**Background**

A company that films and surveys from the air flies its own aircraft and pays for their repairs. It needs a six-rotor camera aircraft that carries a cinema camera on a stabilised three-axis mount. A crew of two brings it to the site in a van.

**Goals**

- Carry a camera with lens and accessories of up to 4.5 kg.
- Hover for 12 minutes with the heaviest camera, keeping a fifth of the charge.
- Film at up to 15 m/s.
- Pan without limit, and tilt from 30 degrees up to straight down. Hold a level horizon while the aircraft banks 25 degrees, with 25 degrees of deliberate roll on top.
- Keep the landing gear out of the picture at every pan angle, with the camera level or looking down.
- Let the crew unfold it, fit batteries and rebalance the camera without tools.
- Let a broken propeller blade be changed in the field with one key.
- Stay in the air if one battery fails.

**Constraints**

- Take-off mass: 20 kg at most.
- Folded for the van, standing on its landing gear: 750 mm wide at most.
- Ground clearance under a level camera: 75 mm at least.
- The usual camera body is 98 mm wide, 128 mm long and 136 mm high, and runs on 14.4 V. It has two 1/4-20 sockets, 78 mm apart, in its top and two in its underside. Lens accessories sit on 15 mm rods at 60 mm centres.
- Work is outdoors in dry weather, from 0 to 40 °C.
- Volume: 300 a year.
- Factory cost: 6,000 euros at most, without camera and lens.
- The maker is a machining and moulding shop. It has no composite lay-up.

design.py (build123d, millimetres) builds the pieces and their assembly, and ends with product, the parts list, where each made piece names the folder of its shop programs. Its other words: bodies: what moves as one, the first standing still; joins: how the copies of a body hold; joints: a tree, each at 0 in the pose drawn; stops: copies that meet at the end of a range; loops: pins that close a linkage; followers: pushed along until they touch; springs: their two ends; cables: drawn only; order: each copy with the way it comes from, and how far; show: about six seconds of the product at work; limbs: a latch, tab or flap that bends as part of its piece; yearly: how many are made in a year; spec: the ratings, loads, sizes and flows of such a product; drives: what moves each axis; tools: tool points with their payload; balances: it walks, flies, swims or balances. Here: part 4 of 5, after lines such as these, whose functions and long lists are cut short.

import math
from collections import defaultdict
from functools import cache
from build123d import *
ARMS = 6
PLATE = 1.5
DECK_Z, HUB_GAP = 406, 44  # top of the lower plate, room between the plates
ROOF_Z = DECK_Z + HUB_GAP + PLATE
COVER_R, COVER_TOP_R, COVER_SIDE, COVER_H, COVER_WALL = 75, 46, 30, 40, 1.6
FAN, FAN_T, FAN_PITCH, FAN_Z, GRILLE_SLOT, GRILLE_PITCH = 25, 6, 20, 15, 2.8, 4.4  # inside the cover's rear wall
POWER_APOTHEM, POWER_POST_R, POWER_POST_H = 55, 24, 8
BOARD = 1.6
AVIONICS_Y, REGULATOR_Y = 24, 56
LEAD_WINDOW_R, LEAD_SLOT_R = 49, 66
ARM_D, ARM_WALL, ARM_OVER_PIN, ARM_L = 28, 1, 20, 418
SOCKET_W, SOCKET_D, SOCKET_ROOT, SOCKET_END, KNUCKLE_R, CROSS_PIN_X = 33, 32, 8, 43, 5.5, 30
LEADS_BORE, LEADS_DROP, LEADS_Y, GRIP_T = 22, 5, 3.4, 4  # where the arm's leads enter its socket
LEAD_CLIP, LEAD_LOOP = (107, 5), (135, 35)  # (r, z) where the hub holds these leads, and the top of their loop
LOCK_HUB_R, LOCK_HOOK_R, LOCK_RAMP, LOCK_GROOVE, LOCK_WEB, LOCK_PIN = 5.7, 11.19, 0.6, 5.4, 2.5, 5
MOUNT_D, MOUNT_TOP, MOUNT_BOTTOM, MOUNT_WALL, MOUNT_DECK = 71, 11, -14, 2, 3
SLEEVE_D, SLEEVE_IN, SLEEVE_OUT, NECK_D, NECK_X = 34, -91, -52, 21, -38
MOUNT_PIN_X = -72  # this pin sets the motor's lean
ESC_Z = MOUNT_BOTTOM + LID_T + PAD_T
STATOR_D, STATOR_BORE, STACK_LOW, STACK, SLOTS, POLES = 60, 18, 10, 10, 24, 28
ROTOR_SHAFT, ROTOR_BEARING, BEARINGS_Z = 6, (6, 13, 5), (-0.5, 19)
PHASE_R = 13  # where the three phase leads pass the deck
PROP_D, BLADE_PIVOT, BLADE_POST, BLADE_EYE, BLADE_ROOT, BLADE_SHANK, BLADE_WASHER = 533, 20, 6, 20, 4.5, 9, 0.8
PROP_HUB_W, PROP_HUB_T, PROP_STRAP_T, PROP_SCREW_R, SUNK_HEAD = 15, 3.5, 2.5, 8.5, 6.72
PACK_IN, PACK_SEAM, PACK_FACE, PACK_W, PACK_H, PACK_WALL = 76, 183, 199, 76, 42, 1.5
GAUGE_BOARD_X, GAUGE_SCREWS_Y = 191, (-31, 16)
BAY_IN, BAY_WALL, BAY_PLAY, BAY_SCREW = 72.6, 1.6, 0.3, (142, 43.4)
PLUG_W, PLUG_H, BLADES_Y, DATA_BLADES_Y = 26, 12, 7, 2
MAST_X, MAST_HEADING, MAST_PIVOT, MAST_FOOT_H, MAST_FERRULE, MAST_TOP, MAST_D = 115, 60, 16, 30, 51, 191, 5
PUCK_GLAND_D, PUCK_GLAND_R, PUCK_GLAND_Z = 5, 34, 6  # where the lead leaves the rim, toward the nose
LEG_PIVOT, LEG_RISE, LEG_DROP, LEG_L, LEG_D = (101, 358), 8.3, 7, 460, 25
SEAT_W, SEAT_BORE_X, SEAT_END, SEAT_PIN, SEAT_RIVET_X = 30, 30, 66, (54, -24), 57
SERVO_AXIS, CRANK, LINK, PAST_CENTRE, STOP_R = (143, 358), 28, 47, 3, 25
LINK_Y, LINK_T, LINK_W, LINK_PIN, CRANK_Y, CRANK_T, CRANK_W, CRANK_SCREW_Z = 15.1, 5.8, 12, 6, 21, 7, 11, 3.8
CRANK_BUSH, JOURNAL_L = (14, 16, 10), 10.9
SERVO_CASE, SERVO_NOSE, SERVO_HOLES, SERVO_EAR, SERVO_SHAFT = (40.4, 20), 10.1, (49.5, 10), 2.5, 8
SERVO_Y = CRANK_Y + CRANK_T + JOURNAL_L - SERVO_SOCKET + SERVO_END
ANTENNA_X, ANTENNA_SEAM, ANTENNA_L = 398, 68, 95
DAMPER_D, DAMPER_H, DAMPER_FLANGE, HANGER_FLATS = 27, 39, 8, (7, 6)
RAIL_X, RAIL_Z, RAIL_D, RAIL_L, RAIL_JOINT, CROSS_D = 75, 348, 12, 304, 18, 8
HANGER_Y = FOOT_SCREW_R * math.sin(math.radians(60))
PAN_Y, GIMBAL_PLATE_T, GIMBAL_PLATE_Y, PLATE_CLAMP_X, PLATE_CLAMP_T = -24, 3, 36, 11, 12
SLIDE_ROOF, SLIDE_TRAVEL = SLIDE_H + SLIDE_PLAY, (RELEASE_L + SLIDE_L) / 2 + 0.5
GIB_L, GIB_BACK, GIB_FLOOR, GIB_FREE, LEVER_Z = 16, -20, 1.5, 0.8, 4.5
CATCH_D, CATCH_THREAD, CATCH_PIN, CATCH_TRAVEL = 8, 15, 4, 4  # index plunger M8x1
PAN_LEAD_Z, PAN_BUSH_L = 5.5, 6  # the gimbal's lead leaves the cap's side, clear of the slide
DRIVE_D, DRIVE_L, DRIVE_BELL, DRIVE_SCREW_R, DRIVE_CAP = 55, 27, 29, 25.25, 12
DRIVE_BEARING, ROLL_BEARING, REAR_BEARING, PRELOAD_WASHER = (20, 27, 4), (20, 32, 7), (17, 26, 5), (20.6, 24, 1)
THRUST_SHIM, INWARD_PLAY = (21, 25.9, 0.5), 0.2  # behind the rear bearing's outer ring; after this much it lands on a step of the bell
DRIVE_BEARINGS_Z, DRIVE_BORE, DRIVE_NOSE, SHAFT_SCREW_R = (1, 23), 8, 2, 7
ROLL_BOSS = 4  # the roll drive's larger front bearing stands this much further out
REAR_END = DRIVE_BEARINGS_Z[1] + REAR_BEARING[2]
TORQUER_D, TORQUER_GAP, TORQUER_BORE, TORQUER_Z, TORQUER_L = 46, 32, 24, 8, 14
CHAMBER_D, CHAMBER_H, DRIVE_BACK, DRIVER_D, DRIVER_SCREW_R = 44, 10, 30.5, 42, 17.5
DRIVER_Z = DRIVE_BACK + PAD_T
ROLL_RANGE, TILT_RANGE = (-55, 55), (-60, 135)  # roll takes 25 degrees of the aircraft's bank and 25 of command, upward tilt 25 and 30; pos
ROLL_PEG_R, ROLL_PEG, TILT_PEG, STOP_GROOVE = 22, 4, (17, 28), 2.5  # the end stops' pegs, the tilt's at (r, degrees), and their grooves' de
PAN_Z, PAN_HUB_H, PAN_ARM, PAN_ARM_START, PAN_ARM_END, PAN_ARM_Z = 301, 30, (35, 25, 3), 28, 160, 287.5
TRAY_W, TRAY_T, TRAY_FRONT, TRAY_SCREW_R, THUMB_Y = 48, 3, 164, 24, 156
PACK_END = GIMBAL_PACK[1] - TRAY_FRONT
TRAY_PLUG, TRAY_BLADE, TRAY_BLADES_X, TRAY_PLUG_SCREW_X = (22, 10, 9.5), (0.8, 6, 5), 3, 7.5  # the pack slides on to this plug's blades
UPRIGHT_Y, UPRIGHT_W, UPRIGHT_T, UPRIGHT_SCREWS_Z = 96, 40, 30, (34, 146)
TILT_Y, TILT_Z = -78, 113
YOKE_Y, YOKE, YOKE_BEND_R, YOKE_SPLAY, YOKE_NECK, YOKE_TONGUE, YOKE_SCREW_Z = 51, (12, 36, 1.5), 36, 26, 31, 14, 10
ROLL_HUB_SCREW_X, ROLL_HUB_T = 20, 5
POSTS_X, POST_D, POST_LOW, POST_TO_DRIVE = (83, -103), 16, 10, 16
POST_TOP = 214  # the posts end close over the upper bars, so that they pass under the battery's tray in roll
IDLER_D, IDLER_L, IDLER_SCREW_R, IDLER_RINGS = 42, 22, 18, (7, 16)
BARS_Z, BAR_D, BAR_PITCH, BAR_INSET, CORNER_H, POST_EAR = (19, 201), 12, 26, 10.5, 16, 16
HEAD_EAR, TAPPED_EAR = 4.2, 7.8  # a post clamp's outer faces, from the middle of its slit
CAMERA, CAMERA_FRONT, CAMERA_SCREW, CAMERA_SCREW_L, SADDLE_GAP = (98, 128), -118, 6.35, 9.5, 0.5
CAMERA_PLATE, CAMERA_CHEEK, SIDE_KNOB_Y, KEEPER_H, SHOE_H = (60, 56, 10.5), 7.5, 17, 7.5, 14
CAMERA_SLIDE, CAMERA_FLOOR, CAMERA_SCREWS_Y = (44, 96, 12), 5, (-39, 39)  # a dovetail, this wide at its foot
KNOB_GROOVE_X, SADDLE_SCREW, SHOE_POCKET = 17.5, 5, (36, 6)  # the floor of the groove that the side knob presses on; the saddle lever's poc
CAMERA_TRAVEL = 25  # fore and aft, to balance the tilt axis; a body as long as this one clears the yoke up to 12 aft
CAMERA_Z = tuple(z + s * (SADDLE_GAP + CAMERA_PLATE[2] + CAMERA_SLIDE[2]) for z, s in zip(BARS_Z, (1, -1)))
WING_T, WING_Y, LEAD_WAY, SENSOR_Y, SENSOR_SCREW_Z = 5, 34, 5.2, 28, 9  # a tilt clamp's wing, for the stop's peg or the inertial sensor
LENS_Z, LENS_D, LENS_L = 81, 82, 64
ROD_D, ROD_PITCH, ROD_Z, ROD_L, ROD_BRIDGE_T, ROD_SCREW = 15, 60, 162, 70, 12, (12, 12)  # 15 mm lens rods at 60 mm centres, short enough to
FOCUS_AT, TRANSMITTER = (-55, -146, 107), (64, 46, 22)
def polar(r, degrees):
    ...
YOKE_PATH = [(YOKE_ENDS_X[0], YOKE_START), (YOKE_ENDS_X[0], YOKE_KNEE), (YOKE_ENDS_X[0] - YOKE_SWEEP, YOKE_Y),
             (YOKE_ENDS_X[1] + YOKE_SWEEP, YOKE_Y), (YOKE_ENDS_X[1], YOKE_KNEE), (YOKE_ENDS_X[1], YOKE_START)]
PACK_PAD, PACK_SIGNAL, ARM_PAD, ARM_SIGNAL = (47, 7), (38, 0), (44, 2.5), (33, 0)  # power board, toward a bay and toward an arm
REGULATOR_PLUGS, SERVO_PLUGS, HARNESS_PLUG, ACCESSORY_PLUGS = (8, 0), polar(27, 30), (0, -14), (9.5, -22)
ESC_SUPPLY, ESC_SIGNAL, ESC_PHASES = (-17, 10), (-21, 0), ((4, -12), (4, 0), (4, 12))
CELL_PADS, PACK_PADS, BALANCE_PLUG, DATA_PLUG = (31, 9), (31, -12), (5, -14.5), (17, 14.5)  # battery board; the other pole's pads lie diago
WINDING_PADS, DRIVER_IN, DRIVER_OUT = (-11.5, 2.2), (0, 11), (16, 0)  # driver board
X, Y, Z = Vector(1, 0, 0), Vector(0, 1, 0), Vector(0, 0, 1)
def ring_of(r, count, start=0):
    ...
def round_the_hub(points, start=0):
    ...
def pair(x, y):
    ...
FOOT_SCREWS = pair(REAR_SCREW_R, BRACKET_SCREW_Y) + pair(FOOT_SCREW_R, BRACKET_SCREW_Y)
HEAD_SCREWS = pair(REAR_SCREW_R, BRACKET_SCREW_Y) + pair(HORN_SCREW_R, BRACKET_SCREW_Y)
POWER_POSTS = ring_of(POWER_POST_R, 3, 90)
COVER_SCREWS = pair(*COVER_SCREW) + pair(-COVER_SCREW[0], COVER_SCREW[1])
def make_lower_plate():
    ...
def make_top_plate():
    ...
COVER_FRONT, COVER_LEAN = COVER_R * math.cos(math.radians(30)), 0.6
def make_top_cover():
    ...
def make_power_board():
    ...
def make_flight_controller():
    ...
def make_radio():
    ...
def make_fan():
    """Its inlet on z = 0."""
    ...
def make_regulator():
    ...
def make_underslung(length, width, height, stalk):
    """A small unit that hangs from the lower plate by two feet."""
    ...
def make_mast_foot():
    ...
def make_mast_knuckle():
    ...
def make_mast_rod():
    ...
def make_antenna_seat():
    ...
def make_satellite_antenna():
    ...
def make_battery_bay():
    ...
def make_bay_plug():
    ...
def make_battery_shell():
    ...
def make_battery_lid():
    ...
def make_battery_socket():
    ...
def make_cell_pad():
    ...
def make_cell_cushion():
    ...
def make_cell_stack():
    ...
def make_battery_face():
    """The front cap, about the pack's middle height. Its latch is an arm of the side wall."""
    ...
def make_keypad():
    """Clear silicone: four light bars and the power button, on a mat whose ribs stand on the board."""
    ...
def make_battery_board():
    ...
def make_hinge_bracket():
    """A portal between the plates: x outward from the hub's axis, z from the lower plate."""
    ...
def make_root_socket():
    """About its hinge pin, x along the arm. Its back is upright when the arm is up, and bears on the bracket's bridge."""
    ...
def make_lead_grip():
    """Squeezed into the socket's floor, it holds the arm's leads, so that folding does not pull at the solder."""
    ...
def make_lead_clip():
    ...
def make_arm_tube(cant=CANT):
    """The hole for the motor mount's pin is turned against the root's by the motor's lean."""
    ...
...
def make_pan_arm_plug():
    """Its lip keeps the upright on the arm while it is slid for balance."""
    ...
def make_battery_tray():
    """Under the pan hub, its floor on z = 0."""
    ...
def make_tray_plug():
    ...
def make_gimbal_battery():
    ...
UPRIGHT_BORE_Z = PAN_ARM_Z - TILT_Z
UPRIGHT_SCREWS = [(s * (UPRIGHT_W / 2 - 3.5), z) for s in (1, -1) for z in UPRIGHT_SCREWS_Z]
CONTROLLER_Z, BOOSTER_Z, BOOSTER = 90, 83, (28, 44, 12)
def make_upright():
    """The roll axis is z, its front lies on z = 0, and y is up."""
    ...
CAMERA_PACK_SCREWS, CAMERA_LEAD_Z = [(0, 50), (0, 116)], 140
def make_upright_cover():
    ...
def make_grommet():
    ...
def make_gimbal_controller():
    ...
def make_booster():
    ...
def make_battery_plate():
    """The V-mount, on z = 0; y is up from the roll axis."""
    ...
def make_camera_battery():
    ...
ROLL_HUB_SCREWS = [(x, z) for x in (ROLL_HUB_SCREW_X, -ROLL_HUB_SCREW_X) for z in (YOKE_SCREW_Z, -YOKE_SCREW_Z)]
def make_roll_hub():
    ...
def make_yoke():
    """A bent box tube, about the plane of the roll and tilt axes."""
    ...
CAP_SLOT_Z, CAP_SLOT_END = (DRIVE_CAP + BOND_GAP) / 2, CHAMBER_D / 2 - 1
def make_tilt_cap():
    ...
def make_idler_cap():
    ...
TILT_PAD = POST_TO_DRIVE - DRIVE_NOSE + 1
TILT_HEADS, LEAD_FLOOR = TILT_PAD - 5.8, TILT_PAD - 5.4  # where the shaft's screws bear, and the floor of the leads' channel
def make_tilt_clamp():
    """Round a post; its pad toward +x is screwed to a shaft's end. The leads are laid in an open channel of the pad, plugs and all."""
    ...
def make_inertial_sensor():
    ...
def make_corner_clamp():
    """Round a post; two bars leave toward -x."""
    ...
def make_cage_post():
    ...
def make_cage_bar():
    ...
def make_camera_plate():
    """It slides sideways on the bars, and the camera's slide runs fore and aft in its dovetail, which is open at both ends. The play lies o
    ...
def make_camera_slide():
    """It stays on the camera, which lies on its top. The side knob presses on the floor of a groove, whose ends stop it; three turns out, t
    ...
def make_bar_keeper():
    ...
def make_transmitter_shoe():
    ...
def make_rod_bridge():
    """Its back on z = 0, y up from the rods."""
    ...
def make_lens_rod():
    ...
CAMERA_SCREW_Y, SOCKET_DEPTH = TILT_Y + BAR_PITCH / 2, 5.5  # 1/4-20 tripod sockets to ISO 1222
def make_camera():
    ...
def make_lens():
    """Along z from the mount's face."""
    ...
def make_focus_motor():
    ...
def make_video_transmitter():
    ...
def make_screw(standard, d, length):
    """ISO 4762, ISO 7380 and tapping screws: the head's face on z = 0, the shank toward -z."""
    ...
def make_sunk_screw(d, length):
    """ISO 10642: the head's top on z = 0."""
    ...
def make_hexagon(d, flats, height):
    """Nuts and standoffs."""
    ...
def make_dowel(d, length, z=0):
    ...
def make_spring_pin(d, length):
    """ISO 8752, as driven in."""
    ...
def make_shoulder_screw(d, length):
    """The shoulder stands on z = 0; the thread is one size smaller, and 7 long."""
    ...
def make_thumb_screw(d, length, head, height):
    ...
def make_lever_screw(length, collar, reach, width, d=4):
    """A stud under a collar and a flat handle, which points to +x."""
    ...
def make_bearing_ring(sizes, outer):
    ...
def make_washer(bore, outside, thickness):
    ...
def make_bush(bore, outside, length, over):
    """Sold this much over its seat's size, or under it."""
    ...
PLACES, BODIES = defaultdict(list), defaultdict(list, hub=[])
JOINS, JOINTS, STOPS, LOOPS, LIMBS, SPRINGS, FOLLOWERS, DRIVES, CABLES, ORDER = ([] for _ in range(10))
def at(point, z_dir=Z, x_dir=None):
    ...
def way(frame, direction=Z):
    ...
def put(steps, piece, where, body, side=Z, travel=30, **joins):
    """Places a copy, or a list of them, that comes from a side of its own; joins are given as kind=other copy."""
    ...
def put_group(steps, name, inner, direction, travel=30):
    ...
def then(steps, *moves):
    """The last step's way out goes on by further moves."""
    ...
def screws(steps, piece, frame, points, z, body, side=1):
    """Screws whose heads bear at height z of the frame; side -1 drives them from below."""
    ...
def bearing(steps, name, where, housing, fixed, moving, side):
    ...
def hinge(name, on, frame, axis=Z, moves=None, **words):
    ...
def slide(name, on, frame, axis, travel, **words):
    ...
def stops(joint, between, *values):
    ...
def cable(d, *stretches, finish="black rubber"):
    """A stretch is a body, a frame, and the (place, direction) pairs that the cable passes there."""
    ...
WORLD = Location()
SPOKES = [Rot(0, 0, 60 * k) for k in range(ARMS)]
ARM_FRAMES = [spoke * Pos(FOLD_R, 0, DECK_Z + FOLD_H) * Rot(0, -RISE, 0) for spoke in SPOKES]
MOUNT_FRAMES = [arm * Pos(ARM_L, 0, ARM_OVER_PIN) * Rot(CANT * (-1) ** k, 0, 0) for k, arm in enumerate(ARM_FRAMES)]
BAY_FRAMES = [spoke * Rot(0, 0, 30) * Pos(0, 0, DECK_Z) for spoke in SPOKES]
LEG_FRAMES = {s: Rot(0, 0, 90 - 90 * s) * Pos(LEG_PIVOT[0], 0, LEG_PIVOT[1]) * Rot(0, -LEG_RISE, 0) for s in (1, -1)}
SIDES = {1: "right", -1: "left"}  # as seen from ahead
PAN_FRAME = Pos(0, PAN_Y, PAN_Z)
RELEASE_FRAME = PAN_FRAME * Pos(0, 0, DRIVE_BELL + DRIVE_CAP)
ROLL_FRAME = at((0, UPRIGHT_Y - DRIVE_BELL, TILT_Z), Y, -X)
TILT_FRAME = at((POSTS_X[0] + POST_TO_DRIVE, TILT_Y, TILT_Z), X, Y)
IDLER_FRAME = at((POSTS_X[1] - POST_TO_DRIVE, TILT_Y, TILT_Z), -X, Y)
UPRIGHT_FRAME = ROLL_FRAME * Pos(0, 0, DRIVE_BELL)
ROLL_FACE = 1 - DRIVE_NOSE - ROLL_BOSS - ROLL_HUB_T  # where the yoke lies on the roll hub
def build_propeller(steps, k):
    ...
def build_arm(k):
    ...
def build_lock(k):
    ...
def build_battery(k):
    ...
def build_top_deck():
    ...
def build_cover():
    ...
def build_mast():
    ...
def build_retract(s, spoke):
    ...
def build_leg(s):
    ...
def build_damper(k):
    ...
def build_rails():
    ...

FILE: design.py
def build_drive(name, frame, fixed):
    """A direct drive of the gimbal: housing, frameless motor, hollow shaft, two preloaded bearings, encoder and driver."""
    steps, inner, rear = [], [], []
    kind, ahead = ("Roll", ROLL_BOSS) if name == "roll" else ("Drive", 0)
    housing = put(steps, f"{kind} housing", frame, fixed)
    front = bearing(steps, f"{kind} bearing", frame * Pos(0, 0, DRIVE_BEARINGS_Z[0] - ahead), housing, fixed, name, Z)
    stator = put(steps, "Torque motor stator", frame, fixed, glue=housing)
    shaft = put(inner, f"{kind} shaft", frame, name, press=front)
    rotor = put(inner, "Torque motor rotor", frame, name, glue=shaft)
    JOINS.append([bearing(inner, "Rear bearing", frame * Pos(0, 0, DRIVE_BEARINGS_Z[1]), None, fixed, name, Z), shaft, "press"])
    put_group(steps, f"{name} shaft", inner, way(frame), 40)
    put(steps, "Thrust shim", frame * Pos(0, 0, REAR_END), fixed, travel=8)
    put(steps, "Preload washer", frame * Pos(0, 0, REAR_END + THRUST_SHIM[2]), fixed, travel=8)
    bell = put(rear, "Drive bell", frame, fixed)
    put(rear, "Winding sleeve", frame * Pos(*WINDING_LEAD, DRIVE_L - 1), fixed, travel=8, glue=bell)
    put_group(steps, f"{name} bell", rear, way(frame), 12)
    put(steps, "Encoder magnet", frame, name, travel=8, glue=shaft)
    if name == "pan":
        put(steps, "Slip ring drum", frame, name, travel=25, glue=shaft)
    put(steps, "Driver pad", frame * Pos(0, 0, DRIVE_BACK), fixed, travel=8)
    board = put(steps, "Driver board", frame * Pos(0, 0, DRIVER_Z), fixed)
    screws(steps, "Screw M2x6", frame, DRIVER_SCREWS, DRIVER_Z + BOARD, fixed)
    if name == "pan":
        put(steps, "Slip ring brushes", frame, fixed, glue=board)
    DRIVES.append({"joint": name, "by": [stator, rotor], "rated": 0.35, "peak": 1, "speed": {"pan": 200, "roll": 30, "tilt": 100}[name]})
    return steps


def post_frame(s, z):
    return Pos(POSTS_X[s < 0], TILT_Y, z) * Rot(0, 90 - 90 * s, 0)


def build_yoke():
    """The roll link with the tilt drive, the idler and the two clamps that take the cage."""
    steps, idler, drive = [], [], build_drive("tilt", TILT_FRAME, "roll")
    caps = [put(drive, "Tilt cap", TILT_FRAME * Pos(0, 0, DRIVE_BELL), "roll")]
    screws(drive, "Screw M2.5x20", TILT_FRAME, DRIVE_SCREWS, DRIVE_BELL + DRIVE_CAP, "roll")
    barrel = put(idler, "Idler barrel", IDLER_FRAME, "roll")
    ring = bearing(idler, "Drive bearing", IDLER_FRAME * Pos(0, 0, DRIVE_BEARINGS_Z[0]), barrel, "roll", "tilt", Z)
    put(idler, "Idler shaft", IDLER_FRAME, "tilt", press=ring)
    caps.append(put(idler, "Idler cap", IDLER_FRAME * Pos(0, 0, IDLER_L), "roll"))
    screws(idler, "Screw M2.5x16", IDLER_FRAME, ring_of(IDLER_SCREW_R, 4, 45), IDLER_L + DRIVE_CAP, "roll")
    put(steps, "Yoke", Pos(0, 0, TILT_Z), "roll", glue=caps)
    for s, inner, frame, length in ((1, drive, TILT_FRAME, DRIVE_BELL), (-1, idler, IDLER_FRAME, IDLER_L)):
        wing = post_frame(s, TILT_Z) * at((TILT_PAD - WING_T, 0, 0), -X, Y)
        clamp = put(inner, "Tilt clamp", post_frame(s, TILT_Z), "tilt", -X, 5)
        screws(inner, "Button screw M3x12", frame, SHAFT_SCREWS, TILT_HEADS - POST_TO_DRIVE, "tilt", -1)
        if s > 0:
            put(inner, "Inertial sensor", wing * Pos(SENSOR_Y, 0, 0), "tilt", Z, 8)
            screws(inner, "Screw M2x8", wing, pair(SENSOR_Y, SENSOR_SCREW_Z), 4, "tilt")
        else:
            peg = put(inner, "Pin 3x8", wing * Pos(*polar(TILT_PEG[0], -TILT_PEG[1]), -8), "tilt", Z, 9, press=clamp)
            stops("tilt", [peg, barrel], *TILT_RANGE)
        put_group(steps, f"{SIDES[s]} yoke end", inner, -Y, 20)
        screws(steps, "Button screw M3x8", frame, pair(YOKE_NECK + YOKE_TONGUE / 2, YOKE_SCREW_Z), length + DRIVE_CAP, "roll")
    return steps


def build_cage(steps):
    posts = {s: put(steps, "Cage post", Pos(POSTS_X[s < 0], TILT_Y, POST_LOW), "tilt", -Z, 130, clamp=f"Tilt clamp-{1 + (s < 0)}") for s in SIDES}
    for s in SIDES:
        put(steps, "Cage lever", post_frame(s, TILT_Z) * at((-HEAD_EAR, -POST_EAR, 0), -X, -Y), "tilt", travel=13)  # frees the cage to move up or down
    for z, side in zip(BARS_Z, (-Z, Z)):
        inner = []
        clamps = [put(inner, "Corner clamp", post_frame(1, z), "tilt", clamp=posts[1])]
        bars = put(inner, "Cage bar", [at((POSTS_X[0] - BAR_INSET, TILT_Y + y, z), -X) for y in (0, BAR_PITCH)], "tilt")
        clamps.append(put(inner, "Corner clamp", post_frame(-1, z), "tilt", X, clamp=posts[-1]))
        JOINS.extend([bar, clamp, "glue"] for bar in bars for clamp in clamps)
        put_group(steps, f"bars at {z}", inner, side, 42)
        for s in SIDES:
            put(steps, "Cage lever" if side == Z else "Screw M4x12", post_frame(s, z) * at((HEAD_EAR, -POST_EAR, 0), X, Y), "tilt", travel=13)
    for s, post in posts.items():
        put(steps, "Post plug", Pos(POSTS_X[s < 0], TILT_Y, POST_TOP), "tilt", travel=10, glue=post)


def build_camera(steps):
    low, top = (Pos(0, CAMERA_SCREW_Y, z) for z in BARS_Z)
    upper, lower, inner, slides = Pos(0, 0, SADDLE_GAP), Rot(180, 0, 0) * Pos(0, 0, SADDLE_GAP), [], []
    plates, floor = (low * upper, top * lower), CAMERA_PLATE[2]
    put(inner, "Camera", WORLD, "camera")
    for plate in plates:
        put(steps, "Camera plate", plate, "tilt", travel=10)
        slides.append(put(inner, "Camera slide", plate * Pos(0, 0, floor), "camera", -Z))
        put(inner, "Camera screw", [plate * at((0, y, floor + CAMERA_SLIDE[2] - CAMERA_FLOOR), -Z) for y in CAMERA_SCREWS_Y], "camera", travel=17)
    put(inner, "Lens", at((0, CAMERA_FRONT, LENS_Z), -Y), "camera")
    bridge = at((0, CAMERA_FRONT, ROD_Z), -Y, X)
    put(inner, "Rod bridge", bridge, "camera")
    screws(inner, "Button screw M4x20", bridge, [(s * ROD_SCREW[0], ROD_SCREW[1]) for s in SIDES], ROD_BRIDGE_T, "camera")
    rods = put(inner, "Lens rod", [bridge * Pos(s * ROD_PITCH / 2, 0, 0) for s in SIDES], "camera")
    put(inner, "Set screw M4x4", [bridge * at((s * ROD_PITCH / 2, -ROD_D / 2 - 4, ROD_BRIDGE_T / 2), -Y) for s in SIDES], "camera", travel=5)
    put(inner, "Focus motor", WORLD, "camera", -Y, 115, clamp=rods[1])
    put(steps, "Bar keeper", low * lower, "tilt", travel=10)
    put(steps, "Camera knob", low * lower * Pos(0, 0, KEEPER_H), "tilt", travel=18)
    put(steps, "Transmitter shoe", top * upper, "tilt", travel=10)
    put(steps, "Saddle lever", top * upper * at((0, 0, SHOE_H - SHOE_POCKET[1]), Z, Y), "tilt", travel=36)  # run in by its centre screw, with the handle lifted free
    put_group(steps, "camera", inner, -Y, 120)
    sides = put(steps, "Side knob", [plate * at((KNOB_GROOVE_X + 16, SIDE_KNOB_Y, floor + CAMERA_CHEEK / 2), X) for plate in plates], "tilt", travel=17)
    put(steps, "Video transmitter", top * upper * Pos(0, 0, SHOE_H), "tilt", -Y, 50)
    put(steps, "Short lever", top * upper * at((TRANSMITTER[0] / 2 + 8, 8, SHOE_H + 7), X, Z), "tilt", travel=10)
    slide("camera", "tilt", plates[0] * Pos(0, 0, floor), Y, (-CAMERA_TRAVEL, CAMERA_TRAVEL), holds_by=[sides[0], slides[0]])
    stops("camera", [slides[0], sides[0]], -CAMERA_TRAVEL, CAMERA_TRAVEL)


def build_gimbal():
    steps, column, cradle, roll = build_drive("pan", PAN_FRAME, "hub"), [], build_yoke(), build_drive("roll", ROLL_FRAME, "pan")
    cap = put(steps, "Pan cap", PAN_FRAME * Pos(0, 0, DRIVE_BELL), "hub")
    put(steps, "Lead bush", PAN_FRAME * at((DRIVE_D / 2 - PAN_BUSH_L, 0, DRIVE_BELL + PAN_LEAD_Z), X), "hub", travel=8, glue=cap)
    screws(steps, "Screw M2.5x16", PAN_FRAME, DRIVE_SCREWS, DRIVE_BELL + DRIVE_CAP - 3, "hub")
    hub, arm = Pos(0, PAN_Y, PAN_HUB_TOP), Pos(0, PAN_Y, PAN_ARM_Z)
    pan_hub = put(steps, "Pan hub", hub, "pan", -Z)
    put(steps, "Shaft bush", hub * Pos(0, 0, -5), "pan", -Z, glue=pan_hub)
    screws(steps, "Screw M3x10", hub, SHAFT_SCREWS, -5, "pan", -1)
    pan_arm = put(steps, "Pan arm", arm, "pan", Y, glue=pan_hub)
    screws(steps, "Button screw M3x8", arm, PAN_ARM_SCREWS, PAN_ARM[1] / 2, "pan")
    screws(steps, "Screw M3x5", arm, [PAN_STOP], -PAN_ARM[1] / 2, "pan", -1)
    tray = hub * Pos(0, 0, -PAN_HUB_H)
    holder = []
    put(holder, "Battery tray", tray, "pan")
    put(holder, "Tray plug", tray, "pan")
    screws(holder, "Button screw M3x8", tray, TRAY_PLUG_SCREWS, -TRAY_T, "pan", -1)
    put_group(steps, "battery tray", holder, -Z)
    screws(steps, "Button screw M3x10", tray, TRAY_SCREWS, -TRAY_T, "pan", -1)
    roll_hub = put(roll, "Roll hub", ROLL_FRAME * Pos(0, 0, ROLL_FACE + ROLL_HUB_T), "roll", -Z)
    peg = put(roll, "Pin 4x12", ROLL_FRAME * Pos(ROLL_PEG_R, 0, ROLL_FACE), "roll", -Z, 13, press=roll_hub)
    put(roll, "Shaft bush", ROLL_FRAME * Pos(0, 0, ROLL_FACE), "roll", -Z, glue=roll_hub)
    screws(roll, "Screw M3x10", ROLL_FRAME, SHAFT_SCREWS, ROLL_FACE, "roll", -1)
    upright = put(column, "Upright", UPRIGHT_FRAME, "pan")
    put_group(column, "roll drive", roll, -Y)
    screws(column, "Screw M2.5x20", UPRIGHT_FRAME, DRIVE_SCREWS, DRIVE_CAP, "pan")
    put(column, "Gimbal controller", UPRIGHT_FRAME * Pos(0, CONTROLLER_Z, 2.5), "pan", glue=upright)
    put_group(column, "yoke", cradle, -Y)
    screws(column, "Button screw M3x6", ROLL_FRAME, ROLL_HUB_SCREWS, ROLL_FACE - YOKE[2], "roll", -1)
    build_cage(column)
    build_camera(column)
    put_group(steps, "upright", column, Y, 75)
    back, lid = UPRIGHT_FRAME * Pos(0, 0, UPRIGHT_T), []  # the leads are drawn down through the arm's slot and plugged in before this cover goes on
    cover = put(lid, "Upright cover", back, "pan")
    put(lid, "Grommet", back * Pos(0, CAMERA_LEAD_Z, 0), "pan", travel=8, snap=cover)
    put(lid, "Battery plate", back * Pos(0, 0, 2), "pan")
    screws(lid, "Button screw M3x8", back, CAMERA_PACK_SCREWS, 0, "pan", -1)
    put(lid, "Booster", back * at((0, BOOSTER_Z, 0), -Z, X), "pan", glue=cover)
    put_group(steps, "upright cover", lid, Y)
    screws(steps, "Button screw M3x8", back, UPRIGHT_SCREWS, 2, "pan")
    put(steps, "Camera battery", back * Pos(0, 0, 2), "pan")
    put(steps, "Short lever", UPRIGHT_FRAME * at((0, UPRIGHT_BORE_Z + PAN_ARM[1] / 2 + 8, UPRIGHT_T / 2), Y, -Z), "pan", travel=10)
    put(steps, "Pan arm plug", at((0, PAN_ARM_END, PAN_ARM_Z), Y, X), "pan", glue=pan_arm)
    put(steps, "Gimbal battery", tray, "pan", -Y, 135)
    for s in SIDES:
        put(steps, "Thumb screw", tray * at((s * TRAY_W / 2, -THUMB_Y, 5), s * X), "pan", travel=10)
    hinge("pan", "hub", PAN_FRAME)
    hinge("roll", "pan", ROLL_FRAME, range=list(ROLL_RANGE))
    hinge("tilt", "roll", TILT_FRAME, range=list(TILT_RANGE))
    stops("roll", [peg, "Roll housing-1"], *ROLL_RANGE)
    return steps


def build_aircraft():
    deck, under = Pos(0, 0, DECK_Z), DECK_Z - PLATE
    plate = put(ORDER, "Lower plate", deck, "hub")
    put(ORDER, "Standoff", [deck * Pos(*p) for p in POWER_POSTS], "hub")
    screws(ORDER, "Button screw M3x5", deck, POWER_POSTS, -PLATE, "hub", -1)
    put(ORDER, "Power board", deck * Pos(0, 0, POWER_POST_H), "hub")
    screws(ORDER, "Button screw M3x5", deck, POWER_POSTS, POWER_POST_H + BOARD, "hub")
    for frame in BAY_FRAMES:
        put(ORDER, "Bay plug", frame, "hub")
        put(ORDER, "Battery bay", frame, "hub")
    screws(ORDER, "Tapping screw 2.9x9.5", deck, round_the_hub(pair(*BAY_SCREW), 30), -PLATE, "hub", -1)
    put(ORDER, "Lead clip", [spoke * deck * Pos(LEAD_CLIP[0], 0, 0) for spoke in SPOKES], "hub", travel=50, glue=plate)  # self-adhesive
    for k, spoke in enumerate(SPOKES):
        put_group(ORDER, f"arm {k + 1}", build_arm(k), Z, 50)
        if k % 3:
            put_group(ORDER, f"damper {k + 1}", build_damper(k), -Z)
            screws(ORDER, "Button screw M3x8", spoke, FOOT_SCREWS[:2], under, "hub", -1)
            screws(ORDER, "Button screw M3x16", spoke, FOOT_SCREWS[2:], under - DAMPER_FLANGE, "hub", -1)
        else:
            build_retract(1 if k == 0 else -1, spoke)
    put(ORDER, "Regulator", at((0, REGULATOR_Y, under), -Z, X), "hub", glue=plate)
    # Every plug of the power board goes in now, while it lies open; the harness comes up through a window, and the cover goes on last.
    put_group(ORDER, "top deck", build_top_deck(), Z)
    screws(ORDER, "Button screw M3x8", WORLD, round_the_hub(HEAD_SCREWS), ROOF_Z, "hub")
    for k in range(ARMS):
        build_lock(k)
    build_mast()
    put_group(ORDER, "cover", build_cover(), Z, 35)
    screws(ORDER, "Tapping screw 2.9x9.5", WORLD, COVER_SCREWS, ROOF_Z - PLATE, "hub", -1)
    put(ORDER, "Gimbal receiver", Pos(0, -115, under), "hub", -Z, glue=plate)
    put(ORDER, "Status lamp", Pos(0, 130, under) * Rot(0, 0, 180), "hub", -Z, glue=plate)
    for s in SIDES:
        build_leg(s)
    put_group(ORDER, "rails", build_rails(), -Z)
    screws(ORDER, "Button screw M4x25", WORLD, [(x, y) for x in (RAIL_X, -RAIL_X) for y in (HANGER_Y, -HANGER_Y)], RAIL_Z - RAIL_JOINT / 2, "hub", -1)
    put_group(ORDER, "gimbal", build_gimbal(), -X, SLIDE_TRAVEL)
    then(ORDER, -Z * 60)
    ORDER[-1]["aside"] = {"Catch pin-1": [0, 0, CATCH_TRAVEL]}
    put(ORDER, "Release lever", RELEASE_FRAME * at((0, GIB_BACK - 16, LEVER_Z), -Y, -X), "hub", travel=17)
    then(ORDER, -Z * 18, -X * 220)
    for k in range(ARMS):
        build_battery(k)
    for k in range(ARMS):
        build_propeller(ORDER, k)


build_aircraft()

# ---------------------------------------------------------------- cables

POLES_OF = {1: "red rubber", -1: "black rubber"}
DECK, ROOF, BOARD_TOP = Pos(0, 0, DECK_Z), Pos(0, 0, ROOF_Z), POWER_POST_H + BOARD


def wire_arm(k):
    """Supply and signal run from their plugs through the hinge, in a loop that gives 20 mm for folding, and along the tube under both cross pins."""
    arm, mount, top = f"arm {k + 1}", MOUNT_FRAMES[k], ESC_Z + BOARD
    leads = [(3.2, (ARM_PAD[0], s * ARM_PAD[1]), 2 * s, LEADS_Y * s, 33, (ESC_SUPPLY[0], s * ESC_SUPPLY[1]), finish) for s, finish in POLES_OF.items()]
    for d, start, gap_y, y, high, end, finish in [*leads, (2, ARM_SIGNAL, 0, 0, 37, ESC_SIGNAL, "black rubber")]:
        cable(d, ("hub", SPOKES[k] * DECK, ((*start, BOARD_TOP), Z), ((*start, high - 11), Z), ((start[0] + 11, gap_y, high), X), ((84, gap_y, high - 7), (1, 0, -0.6)),
               ((LEAD_CLIP[0], y, LEAD_CLIP[1]), X), ((LEAD_LOOP[0], y, LEAD_LOOP[1]), X)),
              (arm, ARM_FRAMES[k], ((2, y, ARM_OVER_PIN - LEADS_DROP), X), ((SOCKET_END, y, ARM_OVER_PIN - LEADS_DROP), X)),
              (arm, mount, ((SLEEVE_IN, y, -LEADS_DROP), X), ((MOUNT_PIN_X + 6, y, -LEADS_DROP), X), ((-32, y, 3 if y else 0), X), ((*end, top), -Z)), finish=finish)
    for k, pad in enumerate(ESC_PHASES):
        y = 3 * (k - 1)
        cable(2, (arm, mount, ((*pad, top), Z), ((-5.5, (pad[1] + y) / 2, -1.5), (-1, (y - pad[1]) / 14, 0)), ((-PHASE_R - 2, y, MOUNT_TOP - 3), Z), ((-PHASE_R - 2, y, MOUNT_TOP + STACK_LOW), Z)))


def wire_battery(k):
    """14 AWG wires with a thin skin lead from the cells over the protection board, and back to the socket beside the cells, where the case has no ribs."""
    name, frame, cells = f"battery {k + 1}", BAY_FRAMES[k] * Pos(0, 0, PACK_H / 2), PACK_SEAM - 2
    for s, finish in POLES_OF.items():
        (y, z), beside = PACK_PADS, s * (PACK_W / 2 - PACK_WALL - 1.6)
        cable(3.2, ("hub", BAY_FRAMES[k], ((BAY_IN - 9, s * BLADES_Y, 24), -X), ((PACK_PAD[0], s * PACK_PAD[1], BOARD_TOP), -Z)), finish=finish)
        cable(2.3, (name, frame, ((cells, s * CELL_PADS[0], s * CELL_PADS[1]), X), ((GAUGE_BOARD_X, s * CELL_PADS[0], s * CELL_PADS[1]), X)), finish=finish)
        cable(2.3, (name, frame, ((GAUGE_BOARD_X, s * y, s * z), -X), ((cells, beside, s * z), -X), ((PACK_IN + 11, beside, s * z), -X),
                    ((PACK_IN + 5, s * 28, s * (z + 1)), -s * Y), ((PACK_IN + 5, s * (PLUG_W / 2 + 2), -5 * s), -s * Y)), finish=finish)
    # The pack bus: a pair from the board over the cells' edge to the two small blades, and on to the power board
    beside = PACK_W / 2 - PACK_WALL - 1.7
    cable(1.2, (name, frame, ((GAUGE_BOARD_X, *DATA_PLUG), -X), ((cells + 3, 27, 13.5), Y), ((cells - 3, beside, 15), -X), ((PACK_IN + 11, beside, 15), -X),
                ((PACK_IN + 5, 28, 14), -Y), ((PACK_IN + 5, 8, 13), -Y), ((PACK_IN + 5, 0, PLUG_H / 2 + 2), -Z)), finish="white rubber")
    cable(1.2, ("hub", BAY_FRAMES[k], ((BAY_IN - 9, 0, 24), -X), ((PACK_SIGNAL[0] + 9, 0, 26), -X), ((*PACK_SIGNAL, BOARD_TOP), -Z)), finish="white rubber")
    cable(3, (name, frame, ((cells, BALANCE_PLUG[0], BALANCE_PLUG[1]), X), ((GAUGE_BOARD_X, *BALANCE_PLUG), X)), finish="white rubber")


def wire_hub():
    def down(s, plug, x, y, high):
        """From a plug of the power board over its rim, and down through the slot on side s."""
        return (((s * plug[0], plug[1], BOARD_TOP), Z), ((s * plug[0], plug[1], high - 10), Z), ((s * 48, y * 1.3, high), s * X), ((s * x, y, 16), -Z), ((s * x, y, -PLATE), -Z))

    for s in SIDES:
        cable(3, ("hub", DECK, *down(s, REGULATOR_PLUGS, LEAD_SLOT_R + 3, 8, 39), ((s * 45, 40, -PLATE - 12), (-s, 0.7, 0)), ((s * 17, REGULATOR_Y, -PLATE - 7), -s * X)))
        servo = s * (SERVO_AXIS[0] + SERVO_NOSE - SERVO_CASE[0]), SERVO_Y + 23, SERVO_AXIS[1] - DECK_Z
        for x, finish in ((1.5, "red rubber"), (0, "black rubber"), (-1.5, "white rubber")):
            cable(1.4, ("hub", DECK * Pos(s * x, 0, 0), *down(s, SERVO_PLUGS, LEAD_SLOT_R - 2, 7, 36), ((s * 66, 26, -40 + x), (s * 0.3, 1, -0.4))),
                  ("hub", DECK * Pos(0, x, 0), ((s * 88, 62, -50), (s, 0.6, 0)), (servo, s * X)), finish=finish)
        cable(1.4, ("hub", ROOF, ((s * 34, 12, 8), s * X), ((s * LEAD_WINDOW_R, 11, -PLATE), (s * 0.4, 0, -1))),
              ("hub", DECK, ((s * LEAD_SLOT_R, 11, 12), -Z), ((s * LEAD_SLOT_R, 11, -PLATE), -Z), ((s * 80, 4, -38), s * X), ((s * LEG_PIVOT[0], 0, -24), s * X)),
              (f"{SIDES[s]} leg", LEG_FRAMES[s], ((12, 0, 12), (0.3, 0, -1)), ((SEAT_BORE_X, 0, -LEG_DROP - 4), X), ((ANTENNA_X - 40, 0, -LEG_DROP), X),
               ((ANTENNA_X - 10, 0, -LEG_DROP), X), ((ANTENNA_X, 0, -LEG_DROP - 10), -Z), ((ANTENNA_X, 0, -LEG_DROP - 28), -Z)))
    cable(3.5, ("hub", ROOF, ((-32, -18, 12), -X), ((-LEAD_WINDOW_R + 2, -15, -PLATE), -Z)),
          ("hub", DECK, ((-31, -16, 26), X), ((-14, HARNESS_PLUG[1], 25), X), ((*HARNESS_PLUG, BOARD_TOP), -Z)))
    cable(1.5, ("hub", ROOF, ((32, -24, 12), X), ((LEAD_WINDOW_R - 2, -16, -PLATE), -Z)),
          ("hub", DECK, ((31, -19, 30), -X), ((10, ACCESSORY_PLUGS[1], 28), -X), ((0, ACCESSORY_PLUGS[1], BOARD_TOP), -Z)), finish="white rubber")
    cable(2, ("hub", ROOF, ((-32, -8, 10), -X), ((-43, 0, 10), Y), ((-34, 8, 10), X)))
    for s, finish in POLES_OF.items():  # the fan's pair lies in a bow, so that it can be unplugged with the cover lifted
        cable(1, ("hub", ROOF * Pos(0, 0, 0.6 * s), ((FAN / 2, COVER_FRONT - COVER_WALL - FAN_T / 2, FAN_Z), X), ((20, 53, 20), (0.5, -1, 0.6)), ((36, 36, 26), (0.6, -1, 0)),
                  ((46, 0, 24), -Y), ((42, -28, 18), (-0.4, -1, -0.3)), ((32, -35, 14), -X)), finish=finish)
    cable(2, ("hub", DECK, *down(1, ACCESSORY_PLUGS, LEAD_SLOT_R, -8, 26), ((48, 30, -24), (-0.5, 1, 0)), ((22, 92, -20), (-0.4, 1, 0.2)), ((10, 118, -PLATE - 7.5), Y)))
    cable(2, ("hub", DECK, *down(-1, ACCESSORY_PLUGS, LEAD_SLOT_R, -8, 26), ((-45, -42, -28), (0.5, -0.8, 0)), ((-15, -95, -PLATE - 28), -Y)))
    # The gimbal's lead passes outside the release, and is unplugged at the receiver to take the gimbal off.
    cable(2.5, ("hub", DECK, ((20, -95, -PLATE - 28), Y), ((42, -76, -46), (0.5, 0.3, -1))),
          ("hub", PAN_FRAME, ((48, -18, DRIVE_BELL + 10), Y), ((DRIVE_D / 2 + 4, 0, DRIVE_BELL + PAN_LEAD_Z), -X), ((DRIVE_D / 2 - PAN_BUSH_L, 0, DRIVE_BELL + PAN_LEAD_Z), -X),
           ((DRIVER_OUT[0] - 2, 0, DRIVE_BELL + CHAMBER_H - 1.9), -X), ((4, 0, DRIVER_Z + BOARD + 2.2), -X)), finish="red rubber")
    gland, beside = MAST_TOP + PUCK_GLAND_Z, MAST_D / 2 + 1.1
    cable(2, ("mast", ROOF * Pos(MAST_X, 0, 0), ((0, -PUCK_GLAND_R, gland), -Y), ((0, -PUCK_GLAND_R - 8, gland - 8), -Z), ((0, -PUCK_GLAND_R, gland - 16), Y), ((0, -14, gland - 16), Y),
              ((0, -beside, gland - 27), -Z), ((0, -beside, MAST_FERRULE + 18), -Z), ((-3, -8, MAST_FERRULE), (-0.2, -0.2, -1))),
          ("hub", ROOF, ((MAST_X - 11, -16, 13), -Z), ((MAST_X - 24, -12, 2.5), (-1, 0.2, 0)), ((COVER_R - 4, -9, 2.5), -X), ((32, -9, 8), -X)))

def along_yoke():
    """The yoke's centre line from the roll axis to the tilt drive, at the ends of its two bends."""
    points = []
    for before, knee, after in ((YOKE_PATH[3], YOKE_PATH[2], YOKE_PATH[1]), (YOKE_PATH[2], YOKE_PATH[1], YOKE_PATH[0])):
        into, out = (Vector(knee) - Vector(before)).normalized(), (Vector(after) - Vector(knee)).normalized()
        tangent = YOKE_BEND_R * math.tan(math.radians(into.get_angle(out) / 2))
        points += [(Vector(knee) - into * tangent, into), (Vector(knee) + out * tangent, out)]
    return points


def wire_gimbal():
    """The bus is a round bundle of fine cores; its plugs pass every bore, and the slit bushes go in after them."""
    face, arm_z, drop_y = DRIVER_Z + BOARD, PAN_ARM_Z - PAN_Z, UPRIGHT_Y + UPRIGHT_T / 2 - PAN_Y
    plug_z, top, low = face + 1.6, CONTROLLER_Z + 32, CONTROLLER_Z - 32
    for body, frame in (("hub", PAN_FRAME), ("pan", ROLL_FRAME), ("roll", TILT_FRAME)):
        for t in (-1, 0, 1):
            x, y = WINDING_LEAD[0], t * WINDING_PADS[1]
            cable(0.9, (body, frame, ((x, t, TORQUER_Z + TORQUER_L + 3), Z), ((x, t, face), Z), (((x + WINDING_PADS[0]) / 2, (t + y) / 2, face + 3.7), X), ((WINDING_PADS[0], y, face), -Z)))
    cable(1, ("hub", PAN_FRAME, ((0, 3, plug_z), Y), ((*DRIVER_IN, plug_z), Y)))
    # In the pan arm the slip ring's lead and the pair from the battery's plug swing from side to side, with slack for the upright's whole way.
    plug = PACK_END + TRAY_PLUG[1], PAN_HUB_TOP - PAN_Z - PAN_HUB_H + TRAY_PLUG[2] / 2
    leads = [(1.6, -1.9 + 0.9 * s, 5 - 0.9 * s, [((s * TRAY_BLADES_X, *plug), Y), ((-3.5 + 0.9 * s, -6, plug[1] + 2), (0, 1, 0.3))], finish) for s, finish in POLES_OF.items()]
    for d, x, end, start, finish in [(2.5, 1.5, -6, [((0, 0, 12), -Z), ((0, 0, -6), -Z)], "black rubber"), *leads]:
        slack = [((x + 10 * (-1) ** k, 66 + 18 * k, arm_z + 2 * x), Y) for k in range(3)]
        cable(d, ("pan", PAN_FRAME, *start, ((x, 16, arm_z - 2), Y), ((x, PAN_ARM_START + PAN_TONGUE, arm_z - 2), Y), *slack,
                  ((x, drop_y - 11, arm_z), Y), ((x, drop_y, arm_z - 11), -Z)), ("pan", UPRIGHT_FRAME, ((end, top, 8), -Y)), finish=finish)
    for s, finish in POLES_OF.items():  # from the V-mount
        cable(1.4, ("pan", UPRIGHT_FRAME * Pos(0.72 * s, 0, 0), ((0, 126, UPRIGHT_T + 5), Y), ((0, 134, UPRIGHT_T + 9), Y), ((0, CAMERA_LEAD_Z, UPRIGHT_T + 3.5), -Z),
                    ((0, CAMERA_LEAD_Z, 22), -Z), ((0, top, 8), -Y)), finish=finish)
    cable(2.5, ("pan", UPRIGHT_FRAME, ((9, BOOSTER_Z + BOOSTER[1] / 2, 24), Y), ((9, top + 12, 16), -Z), ((9, top, 8), -Y)), finish="red rubber")
    cable(2.2, ("pan", UPRIGHT_FRAME, ((-4, low, 8), -Y), ((-4, 23, 7), -Y), ((-6, 9, 6.5), -Y), ((-3, 3, 5.5), X), ((*DRIVER_IN, plug_z - DRIVE_BELL), Y)))

    def to_tilt(offset, start):
        """From the controller through the roll shaft and the yoke into the tilt drive's chamber."""
        return (("pan", UPRIGHT_FRAME, ((start, low, 8), -Y), ((start, 20, 7.6), -Y), ((0, 7 + offset, 7.6), -Y), ((0, offset, 1), -Z)),
                ("roll", ROLL_FRAME, ((0, offset, ROLL_FACE + 2), -Z)), ("roll", Pos(0, 0, TILT_Z + offset), ((8, YOKE_Y, 0), X), *along_yoke()),
                ("roll", TILT_FRAME, ((YOKE_NECK + YOKE_TONGUE, offset, DRIVE_BELL + CAP_SLOT_Z), -X), ((CAP_SLOT_END + 2, offset, DRIVE_BELL + CAP_SLOT_Z), -X)))

    def through_tilt(offset):
        """Out of the tilt shaft, along the clamp's channel and in between the prongs of its wing."""
        run = LEAD_FLOOR + 1.6
        return "tilt", post_frame(1, TILT_Z + offset), ((TILT_PAD + 3, -1, 0), -X), ((run, 5, 0), Y), ((run, 11, 0), Y), ((TILT_PAD - WING_T - 4, 18, 0), -X)

    cable(2.2, *to_tilt(0, 4), ("roll", TILT_FRAME, ((8, 0, face + 4.5), -X), ((2, 4, plug_z + 1), (-0.5, 1, -0.3)), ((*DRIVER_IN, plug_z), Y)))
    cable(1.6, ("roll", TILT_FRAME, ((*DRIVER_OUT, plug_z), -X), ((5, 0, plug_z), -X), ((0, 0, face - 3), -Z)), through_tilt(0),
          ("tilt", post_frame(1, TILT_Z), ((2, 23, 0), Y), ((TILT_PAD - WING_T - 4, SENSOR_Y, 0), X)))
    for s, finish in POLES_OF.items():  # the camera's supply passes the driver boards by
        cable(1.4, *to_tilt(1.7 * s, 2 + 0.75 * s), ("roll", TILT_FRAME, ((6, 1.7 * s, face + 4.5), -X), ((0, 1.7 * s, face - 2), -Z)), through_tilt(1.7 * s),
              ("tilt", post_frame(1, TILT_Z + 1.7 * s), ((-8, 36, -12), Y)), ("camera", Pos(0, 0, TILT_Z + 1.7 * s), ((CAMERA[0] / 2, TILT_Y + 60, 0), -X)), finish=finish)
    x, y, plug = FOCUS_AT[0] - 3, FOCUS_AT[1], ROD_Z + 40
    for core in (Pos(0.8, -0.6, 0), Pos(-0.8, 0.6, 0)):
        cable(1.6, ("camera", core, ((x, y, plug), Z), ((x, y, plug + 20), Z), ((x + 9, y + 11, plug + 34), (0.6, 0.8, 0)), ((x + 18, y + 22, plug + 20), -Z),
                    ((x + 22, CAMERA_FRONT + 6, CAMERA_Z[1]), -Z)))
    rear = CAMERA_SCREW_Y + TRANSMITTER[1] / 2
    # The video lead keeps close to the camera, so that it clears the yoke when the lens looks up.
    cable(3, ("tilt", WORLD, ((26, rear, BARS_Z[1] + SHOE_H + 7), Y), ((36, rear + 20, BARS_Z[1] + 6), -Z)), ("camera", WORLD, ((36, rear + 20, CAMERA_Z[1]), -Z)))


for number in range(ARMS):
    wire_arm(number)
    wire_battery(number)
wire_hub()
wire_gimbal()


def copies(piece, shape):
    return [where * shape for where in PLACES[piece]]


if __name__ == "__main__":
    assembly = Compound(children=[
        *copies("Lower plate", make_lower_plate()),  # Lower plate
        *copies("Top plate", make_top_plate()),  # Top plate
        *copies("Top cover", make_top_cover()),  # Top cover
        *copies("Power board", make_power_board()),  # Power board
        *copies("Mast foot", make_mast_foot()),  # Mast foot
        *copies("Mast knuckle", make_mast_knuckle()),  # Mast knuckle
        *copies("Mast rod", make_mast_rod()),  # Mast rod
        *copies("Antenna seat", make_antenna_seat()),  # Antenna seat
        *copies("Battery bay", make_battery_bay()),  # Battery bay
        *copies("Battery shell", make_battery_shell()),  # Battery shell
        *copies("Battery lid", make_battery_lid()),  # Battery lid
        *copies("Battery face", make_battery_face()),  # Battery face
        *copies("Cell pad", make_cell_pad()),  # Cell pad
        *copies("Cell cushion", make_cell_cushion()),  # Cell cushion
        *copies("Keypad", make_keypad()),  # Keypad
        *copies("Battery board", make_battery_board()),  # Battery board
        *copies("Hinge bracket", make_hinge_bracket()),  # Hinge bracket
        *copies("Root socket", make_root_socket()),  # Root socket
        *copies("Lead grip", make_lead_grip()),  # Lead grip
        *copies("Arm tube", make_arm_tube()),  # Arm tube
        *copies("Arm tube CW", make_arm_tube_cw()),  # Arm tube CW
        *copies("Lock knob", make_lock_knob()),  # Lock knob
        *copies("Motor mount", make_motor_mount()),  # Motor mount
        *copies("Nose motor mount", make_motor_mount()),  # Nose motor mount
        *copies("Lamp lens", make_lamp_lens()),  # Lamp lens
        *copies("Speed controller", make_speed_controller()),  # Speed controller
        *copies("Thermal pad", make_thermal_pad()),  # Thermal pad
        *copies("Mount lid", make_mount_lid()),  # Mount lid
        *copies("Motor base", make_motor_base()),  # Motor base
        *copies("Bell cap", make_bell_cap()),  # Bell cap
        *copies("Rotor shaft", make_rotor_shaft()),  # Rotor shaft
        *copies("Propeller hub", make_prop_hub()),  # Propeller hub
        *copies("Propeller strap", make_prop_strap()),  # Propeller strap
        *copies("Blade CCW", make_blade_ccw()),  # Blade CCW
        *copies("Blade CW", make_blade_cw()),  # Blade CW
        *copies("Retract frame right", make_retract_frame_right()),  # Retract frame right
        *copies("Retract frame left", make_retract_frame_left()),  # Retract frame left
        *copies("Leg crank", make_leg_crank()),  # Leg crank
        *copies("Leg link", make_leg_link()),  # Leg link
        *copies("Leg seat", make_leg_seat()),  # Leg seat
        *copies("Leg tube", make_leg_tube()),  # Leg tube
        *copies("Spring collar", make_spring_collar()),  # Spring collar
        *copies("Antenna holder", make_antenna_holder()),  # Antenna holder
        *copies("Skid tee", make_skid_tee()),  # Skid tee
        *copies("Skid", make_skid()),  # Skid
        *copies("Skid cap", make_skid_cap()),  # Skid cap
        *copies("Damper cup", make_damper_cup()),  # Damper cup
        *copies("Damper rubber", make_damper_rubber()),  # Damper rubber
        *copies("Damper hanger", make_damper_hanger()),  # Damper hanger
        *copies("Rail joint", make_rail_joint()),  # Rail joint
        *copies("Plate clamp", make_plate_clamp()),  # Plate clamp
        *copies("Payload rail", make_payload_rail()),  # Payload rail
        *copies("Cross tube", make_cross_tube()),  # Cross tube
        *copies("Rail plug", make_rail_plug()),  # Rail plug
        *copies("Gimbal plate", make_gimbal_plate()),  # Gimbal plate
        *copies("Release base", make_release_base()),  # Release base
        *copies("Release gib", make_release_gib()),  # Release gib
        *copies("Drive housing", make_drive_housing()),  # Drive housing
        *copies("Roll housing", make_roll_housing()),  # Roll housing
        *copies("Drive bell", make_drive_bell()),  # Drive bell
        *copies("Drive shaft", make_drive_shaft()),  # Drive shaft
        *copies("Roll shaft", make_roll_shaft()),  # Roll shaft
        *copies("Driver pad", make_driver_pad()),  # Driver pad
        *copies("Driver board", make_driver_board()),  # Driver board
        *copies("Idler barrel", make_idler_barrel()),  # Idler barrel
        *copies("Idler shaft", make_idler_shaft()),  # Idler shaft
        *copies("Pan cap", make_pan_cap()),  # Pan cap
        *copies("Pan hub", make_pan_hub()),  # Pan hub
        *copies("Pan arm", make_pan_arm()),  # Pan arm
        *copies("Pan arm plug", make_pan_arm_plug()),  # Pan arm plug
        *copies("Battery tray", make_battery_tray()),  # Battery tray
        *copies("Upright", make_upright()),  # Upright
        *copies("Upright cover", make_upright_cover()),  # Upright cover
        *copies("Roll hub", make_roll_hub()),  # Roll hub
        *copies("Yoke", make_yoke()),  # Yoke
        *copies("Tilt cap", make_tilt_cap()),  # Tilt cap
        *copies("Idler cap", make_idler_cap()),  # Idler cap
        *copies("Tilt clamp", make_tilt_clamp()),  # Tilt clamp
        *copies("Corner clamp", make_corner_clamp()),  # Corner clamp
        *copies("Cage post", make_cage_post()),  # Cage post
        *copies("Cage bar", make_cage_bar()),  # Cage bar
        *copies("Post plug", make_post_plug()),  # Post plug
        *copies("Camera plate", make_camera_plate()),  # Camera plate
        *copies("Camera slide", make_camera_slide()),  # Camera slide
        *copies("Bar keeper", make_bar_keeper()),  # Bar keeper
        *copies("Transmitter shoe", make_transmitter_shoe()),  # Transmitter shoe
        *copies("Rod bridge", make_rod_bridge()),  # Rod bridge
        *copies("Lens rod", make_lens_rod()),  # Lens rod
        *copies("Flight controller", make_flight_controller()),  # Flight controller
        *copies("Radio", make_radio()),  # Radio
        *copies("Fan", make_fan()),  # Fan
        *copies("Regulator", make_regulator()),  # Regulator
        *copies("Gimbal receiver", make_underslung(62, 40, 17, 20)),  # Gimbal receiver
        *copies("Status lamp", make_underslung(48, 24, 9, 3)),  # Status lamp
        *copies("Satellite antenna", make_satellite_antenna()),  # Satellite antenna
        *copies("Bay plug", make_bay_plug()),  # Bay plug
        *copies("Battery socket", make_battery_socket()),  # Battery socket
        *copies("Cell stack", make_cell_stack()),  # Cell stack
        *copies("Rotor stator", make_rotor_stator()),  # Rotor stator
        *copies("Magnet ring", make_magnet_ring()),  # Magnet ring
        *copies("Rotor bearing outer ring", make_bearing_ring(ROTOR_BEARING, True)),  # Rotor bearing outer ring
        *copies("Rotor bearing inner ring", make_bearing_ring(ROTOR_BEARING, False)),  # Rotor bearing inner ring
        *copies("Blade washer", make_washer(BLADE_POST + 0.2, PROP_HUB_W, BLADE_WASHER)),  # Blade washer
        *copies("Servo case", make_servo_case()),  # Servo case
        *copies("Servo output", make_servo_output()),  # Servo output
        *copies("Leg spring", make_leg_spring()),  # Leg spring
        *copies("Leg antenna", make_leg_antenna()),  # Leg antenna
        *copies("Torque motor stator", make_torquer_stator()),  # Torque motor stator
        *copies("Torque motor rotor", make_torquer_rotor()),  # Torque motor rotor
        *copies("Drive bearing outer ring", make_bearing_ring(DRIVE_BEARING, True)),  # Drive bearing outer ring
        *copies("Drive bearing inner ring", make_bearing_ring(DRIVE_BEARING, False)),  # Drive bearing inner ring
        *copies("Roll bearing outer ring", make_bearing_ring(ROLL_BEARING, True)),  # Roll bearing outer ring
        *copies("Roll bearing inner ring", make_bearing_ring(ROLL_BEARING, False)),  # Roll bearing inner ring
        *copies("Rear bearing outer ring", make_bearing_ring(REAR_BEARING, True)),  # Rear bearing outer ring
        *copies("Rear bearing inner ring", make_bearing_ring(REAR_BEARING, False)),  # Rear bearing inner ring
        *copies("Thrust shim", make_washer(*THRUST_SHIM)),  # Thrust shim
        *copies("Preload washer", make_preload_washer()),  # Preload washer
        *copies("Encoder magnet", make_encoder_magnet()),  # Encoder magnet
        *copies("Slip ring brushes", make_slip_ring_brushes()),  # Slip ring brushes
        *copies("Slip ring drum", make_slip_ring_drum()),  # Slip ring drum
        *copies("Gimbal controller", make_gimbal_controller()),  # Gimbal controller
        *copies("Booster", make_booster()),  # Booster
        *copies("Inertial sensor", make_inertial_sensor()),  # Inertial sensor
        *copies("Tray plug", make_tray_plug()),  # Tray plug
        *copies("Gimbal battery", make_gimbal_battery()),  # Gimbal battery
        *copies("Battery plate", make_battery_plate()),  # Battery plate
        *copies("Camera battery", make_camera_battery()),  # Camera battery
        *copies("Camera", make_camera()),  # Camera
        *copies("Lens", make_lens()),  # Lens
        *copies("Focus motor", make_focus_motor()),  # Focus motor
        *copies("Video transmitter", make_video_transmitter()),  # Video transmitter
        *copies("Camera knob", make_thumb_screw(SADDLE_SCREW, 16, 14, 11)),  # Camera knob
        *copies("Side knob", make_thumb_screw(4, 16, 10, 6)),  # Side knob
        *copies("Camera screw", make_screw("ISO4762", CAMERA_SCREW, CAMERA_SCREW_L)),  # Camera screw
        *copies("Thumb screw", make_thumb_screw(3, 8, 12, 5)),  # Thumb screw
        *copies("Release lever", make_lever_screw(16, 8.5, 20, 5)),  # Release lever
        *copies("Short lever", make_lever_screw(8, 1, 20, 6)),  # Short lever
        *copies("Cage lever", make_lever_screw(12, 7.3, 46, 12)),  # Cage lever
        *copies("Saddle lever", make_lever_screw(16, 1, 40, 7, SADDLE_SCREW)),  # Saddle lever
        *copies("Ball plunger body", make_plunger_body()),  # Ball plunger body
        *copies("Ball plunger ball", make_plunger_ball()),  # Ball plunger ball
        *copies("Catch body", make_catch_body()),  # Catch body
        *copies("Catch pin", make_catch_pin()),  # Catch pin
        *copies("Shoulder screw 4x6", make_shoulder_screw(4, 6)),  # Shoulder screw 4x6
        *copies("Shoulder screw 5x10", make_shoulder_screw(LOCK_PIN, 10)),  # Shoulder screw 5x10
        *copies("Shoulder screw 6x6", make_shoulder_screw(LINK_PIN, 6)),  # Shoulder screw 6x6
        *copies("Crank bush", make_bush(*CRANK_BUSH, 0.04)),  # Crank bush
        *copies("Grommet", make_grommet()),  # Grommet
        *copies("Lead bush", make_bush(3, DRIVE_BORE, PAN_BUSH_L, -0.1)),  # Lead bush
        *copies("Shaft bush", make_bush(7, DRIVE_BORE, 4, -0.1)),  # Shaft bush
        *copies("Lead clip", make_lead_clip()),  # Lead clip
        *copies("Winding sleeve", make_bush(3, WINDING_HOLE, 5, -0.04)),  # Winding sleeve
        *copies("Wave washer", make_washer(5.3, 9, 0.5)),  # Wave washer
        *copies("Washer M3", make_washer(3.2, 7, 0.5)),  # Washer M3
        *copies("Standoff", make_hexagon(3, 5.5, POWER_POST_H)),  # Standoff
        *copies("Nut M2.5", make_hexagon(2.5, 5, 2)),  # Nut M2.5
        *copies("Thin nut M8x1", make_hexagon(CATCH_D, 13, 4)),  # Thin nut M8x1
        *copies("Lock nut M3", make_hexagon(3, 5.5, 4)),  # Lock nut M3
        *copies("Set screw M4x4", make_dowel(4, 4, -4)),  # Set screw M4x4
        *copies("Pin 3x8", make_dowel(3, 8)),  # Pin 3x8
        *copies("Pin 3x12", make_dowel(3, 12)),  # Pin 3x12
        *copies("Pin 3x30", make_dowel(3, 30)),  # Pin 3x30
        *copies("Pin 3x32", make_dowel(3, 32)),  # Pin 3x32
        *copies("Pin 4x12", make_dowel(4, 12)),  # Pin 4x12
        *copies("Pin 5x45", make_dowel(5, 45)),  # Pin 5x45
        *copies("Pin 5x55", make_dowel(5, 55)),  # Pin 5x55
        *copies("Spring pin 3x30", make_spring_pin(3, 30)),  # Spring pin 3x30
        *copies("Spring pin 3x32", make_spring_pin(3, 32)),  # Spring pin 3x32
        *copies("Screw M2x6", make_screw("ISO4762", 2, 6)),  # Screw M2x6
        *copies("Screw M2x8", make_screw("ISO4762", 2, 8)),  # Screw M2x8
        *copies("Screw M2.5x12", make_screw("ISO4762", 2.5, 12)),  # Screw M2.5x12
        *copies("Screw M2.5x16", make_screw("ISO4762", 2.5, 16)),  # Screw M2.5x16
        *copies("Screw M2.5x20", make_screw("ISO4762", 2.5, 20)),  # Screw M2.5x20
        *copies("Screw M3x5", make_screw("ISO4762", 3, 5)),  # Screw M3x5
        *copies("Screw M3x10", make_screw("ISO4762", 3, 10)),  # Screw M3x10
        *copies("Screw M3x14", make_screw("ISO4762", 3, 14)),  # Screw M3x14
        *copies("Screw M3x16", make_screw("ISO4762", 3, 16)),  # Screw M3x16
        *copies("Screw M3x20", make_screw("ISO4762", 3, 20)),  # Screw M3x20
        *copies("Screw M4x12", make_screw("ISO4762", 4, 12)),  # Screw M4x12
        *copies("Countersunk screw M3x10", make_sunk_screw(3, 10)),  # Countersunk screw M3x10
        *copies("Button screw M3x5", make_screw("ISO7380", 3, 5)),  # Button screw M3x5
        *copies("Button screw M3x6", make_screw("ISO7380", 3, 6)),  # Button screw M3x6
        *copies("Button screw M3x8", make_screw("ISO7380", 3, 8)),  # Button screw M3x8
        *copies("Button screw M3x10", make_screw("ISO7380", 3, 10)),  # Button screw M3x10
        *copies("Button screw M3x12", make_screw("ISO7380", 3, 12)),  # Button screw M3x12
        *copies("Button screw M3x16", make_screw("ISO7380", 3, 16)),  # Button screw M3x16
        *copies("Button screw M4x8", make_screw("ISO7380", 4, 8)),  # Button screw M4x8
        *copies("Button screw M4x20", make_screw("ISO7380", 4, 20)),  # Button screw M4x20
        *copies("Button screw M4x25", make_screw("ISO7380", 4, 25)),  # Button screw M4x25
        *copies("Tapping screw 2.2x6.5", make_screw("TAPPING", 2.2, 6.5)),  # Tapping screw 2.2x6.5
        *copies("Tapping screw 2.2x9.5", make_screw("TAPPING", 2.2, 9.5)),  # Tapping screw 2.2x9.5
        *copies("Tapping screw 2.9x9.5", make_screw("TAPPING", 2.9, 9.5)),  # Tapping screw 2.9x9.5
    ])

NYLON, CASE = "PA6-GF30", "PC-ABS V0"
ALU, STRONG_ALU, SHEET_ALU = "aluminium 6061-T6", "aluminium 7075-T6", "aluminium 5052-H32"
CARBON, BLACK, DARK, RED, RED_METAL = "#2b2c2e plastic", "black anodised", "#242527 plastic", "#e0392b plastic", "red anodised"
OUTRUNNER = "frameless brushless outrunner motor 6010, 130 KV, 44.4 V, 1 N m, 1.6 N m peak"
TORQUER = "frameless torque motor 46 x 14, bore 24, 36 V, 14.5 ohm, 0.41 N m/A, 0.35 N m, 1 N m peak"
SERVO = "digital retract servo 40 x 20, steel gears, 25-tooth spline, 7.4 V, 270 deg, 3.2 N m"
V_MOUNT = "V-mount lithium battery 14.4 V 3.2 Ah with protection and thermistor, and its plate"
THIN_BEARING = "thin section ball bearing 6704-ZZ, 20 x 27 x 4"
SLIP_RING = "capsule slip ring 8 mm, 12 ways, 2 A"
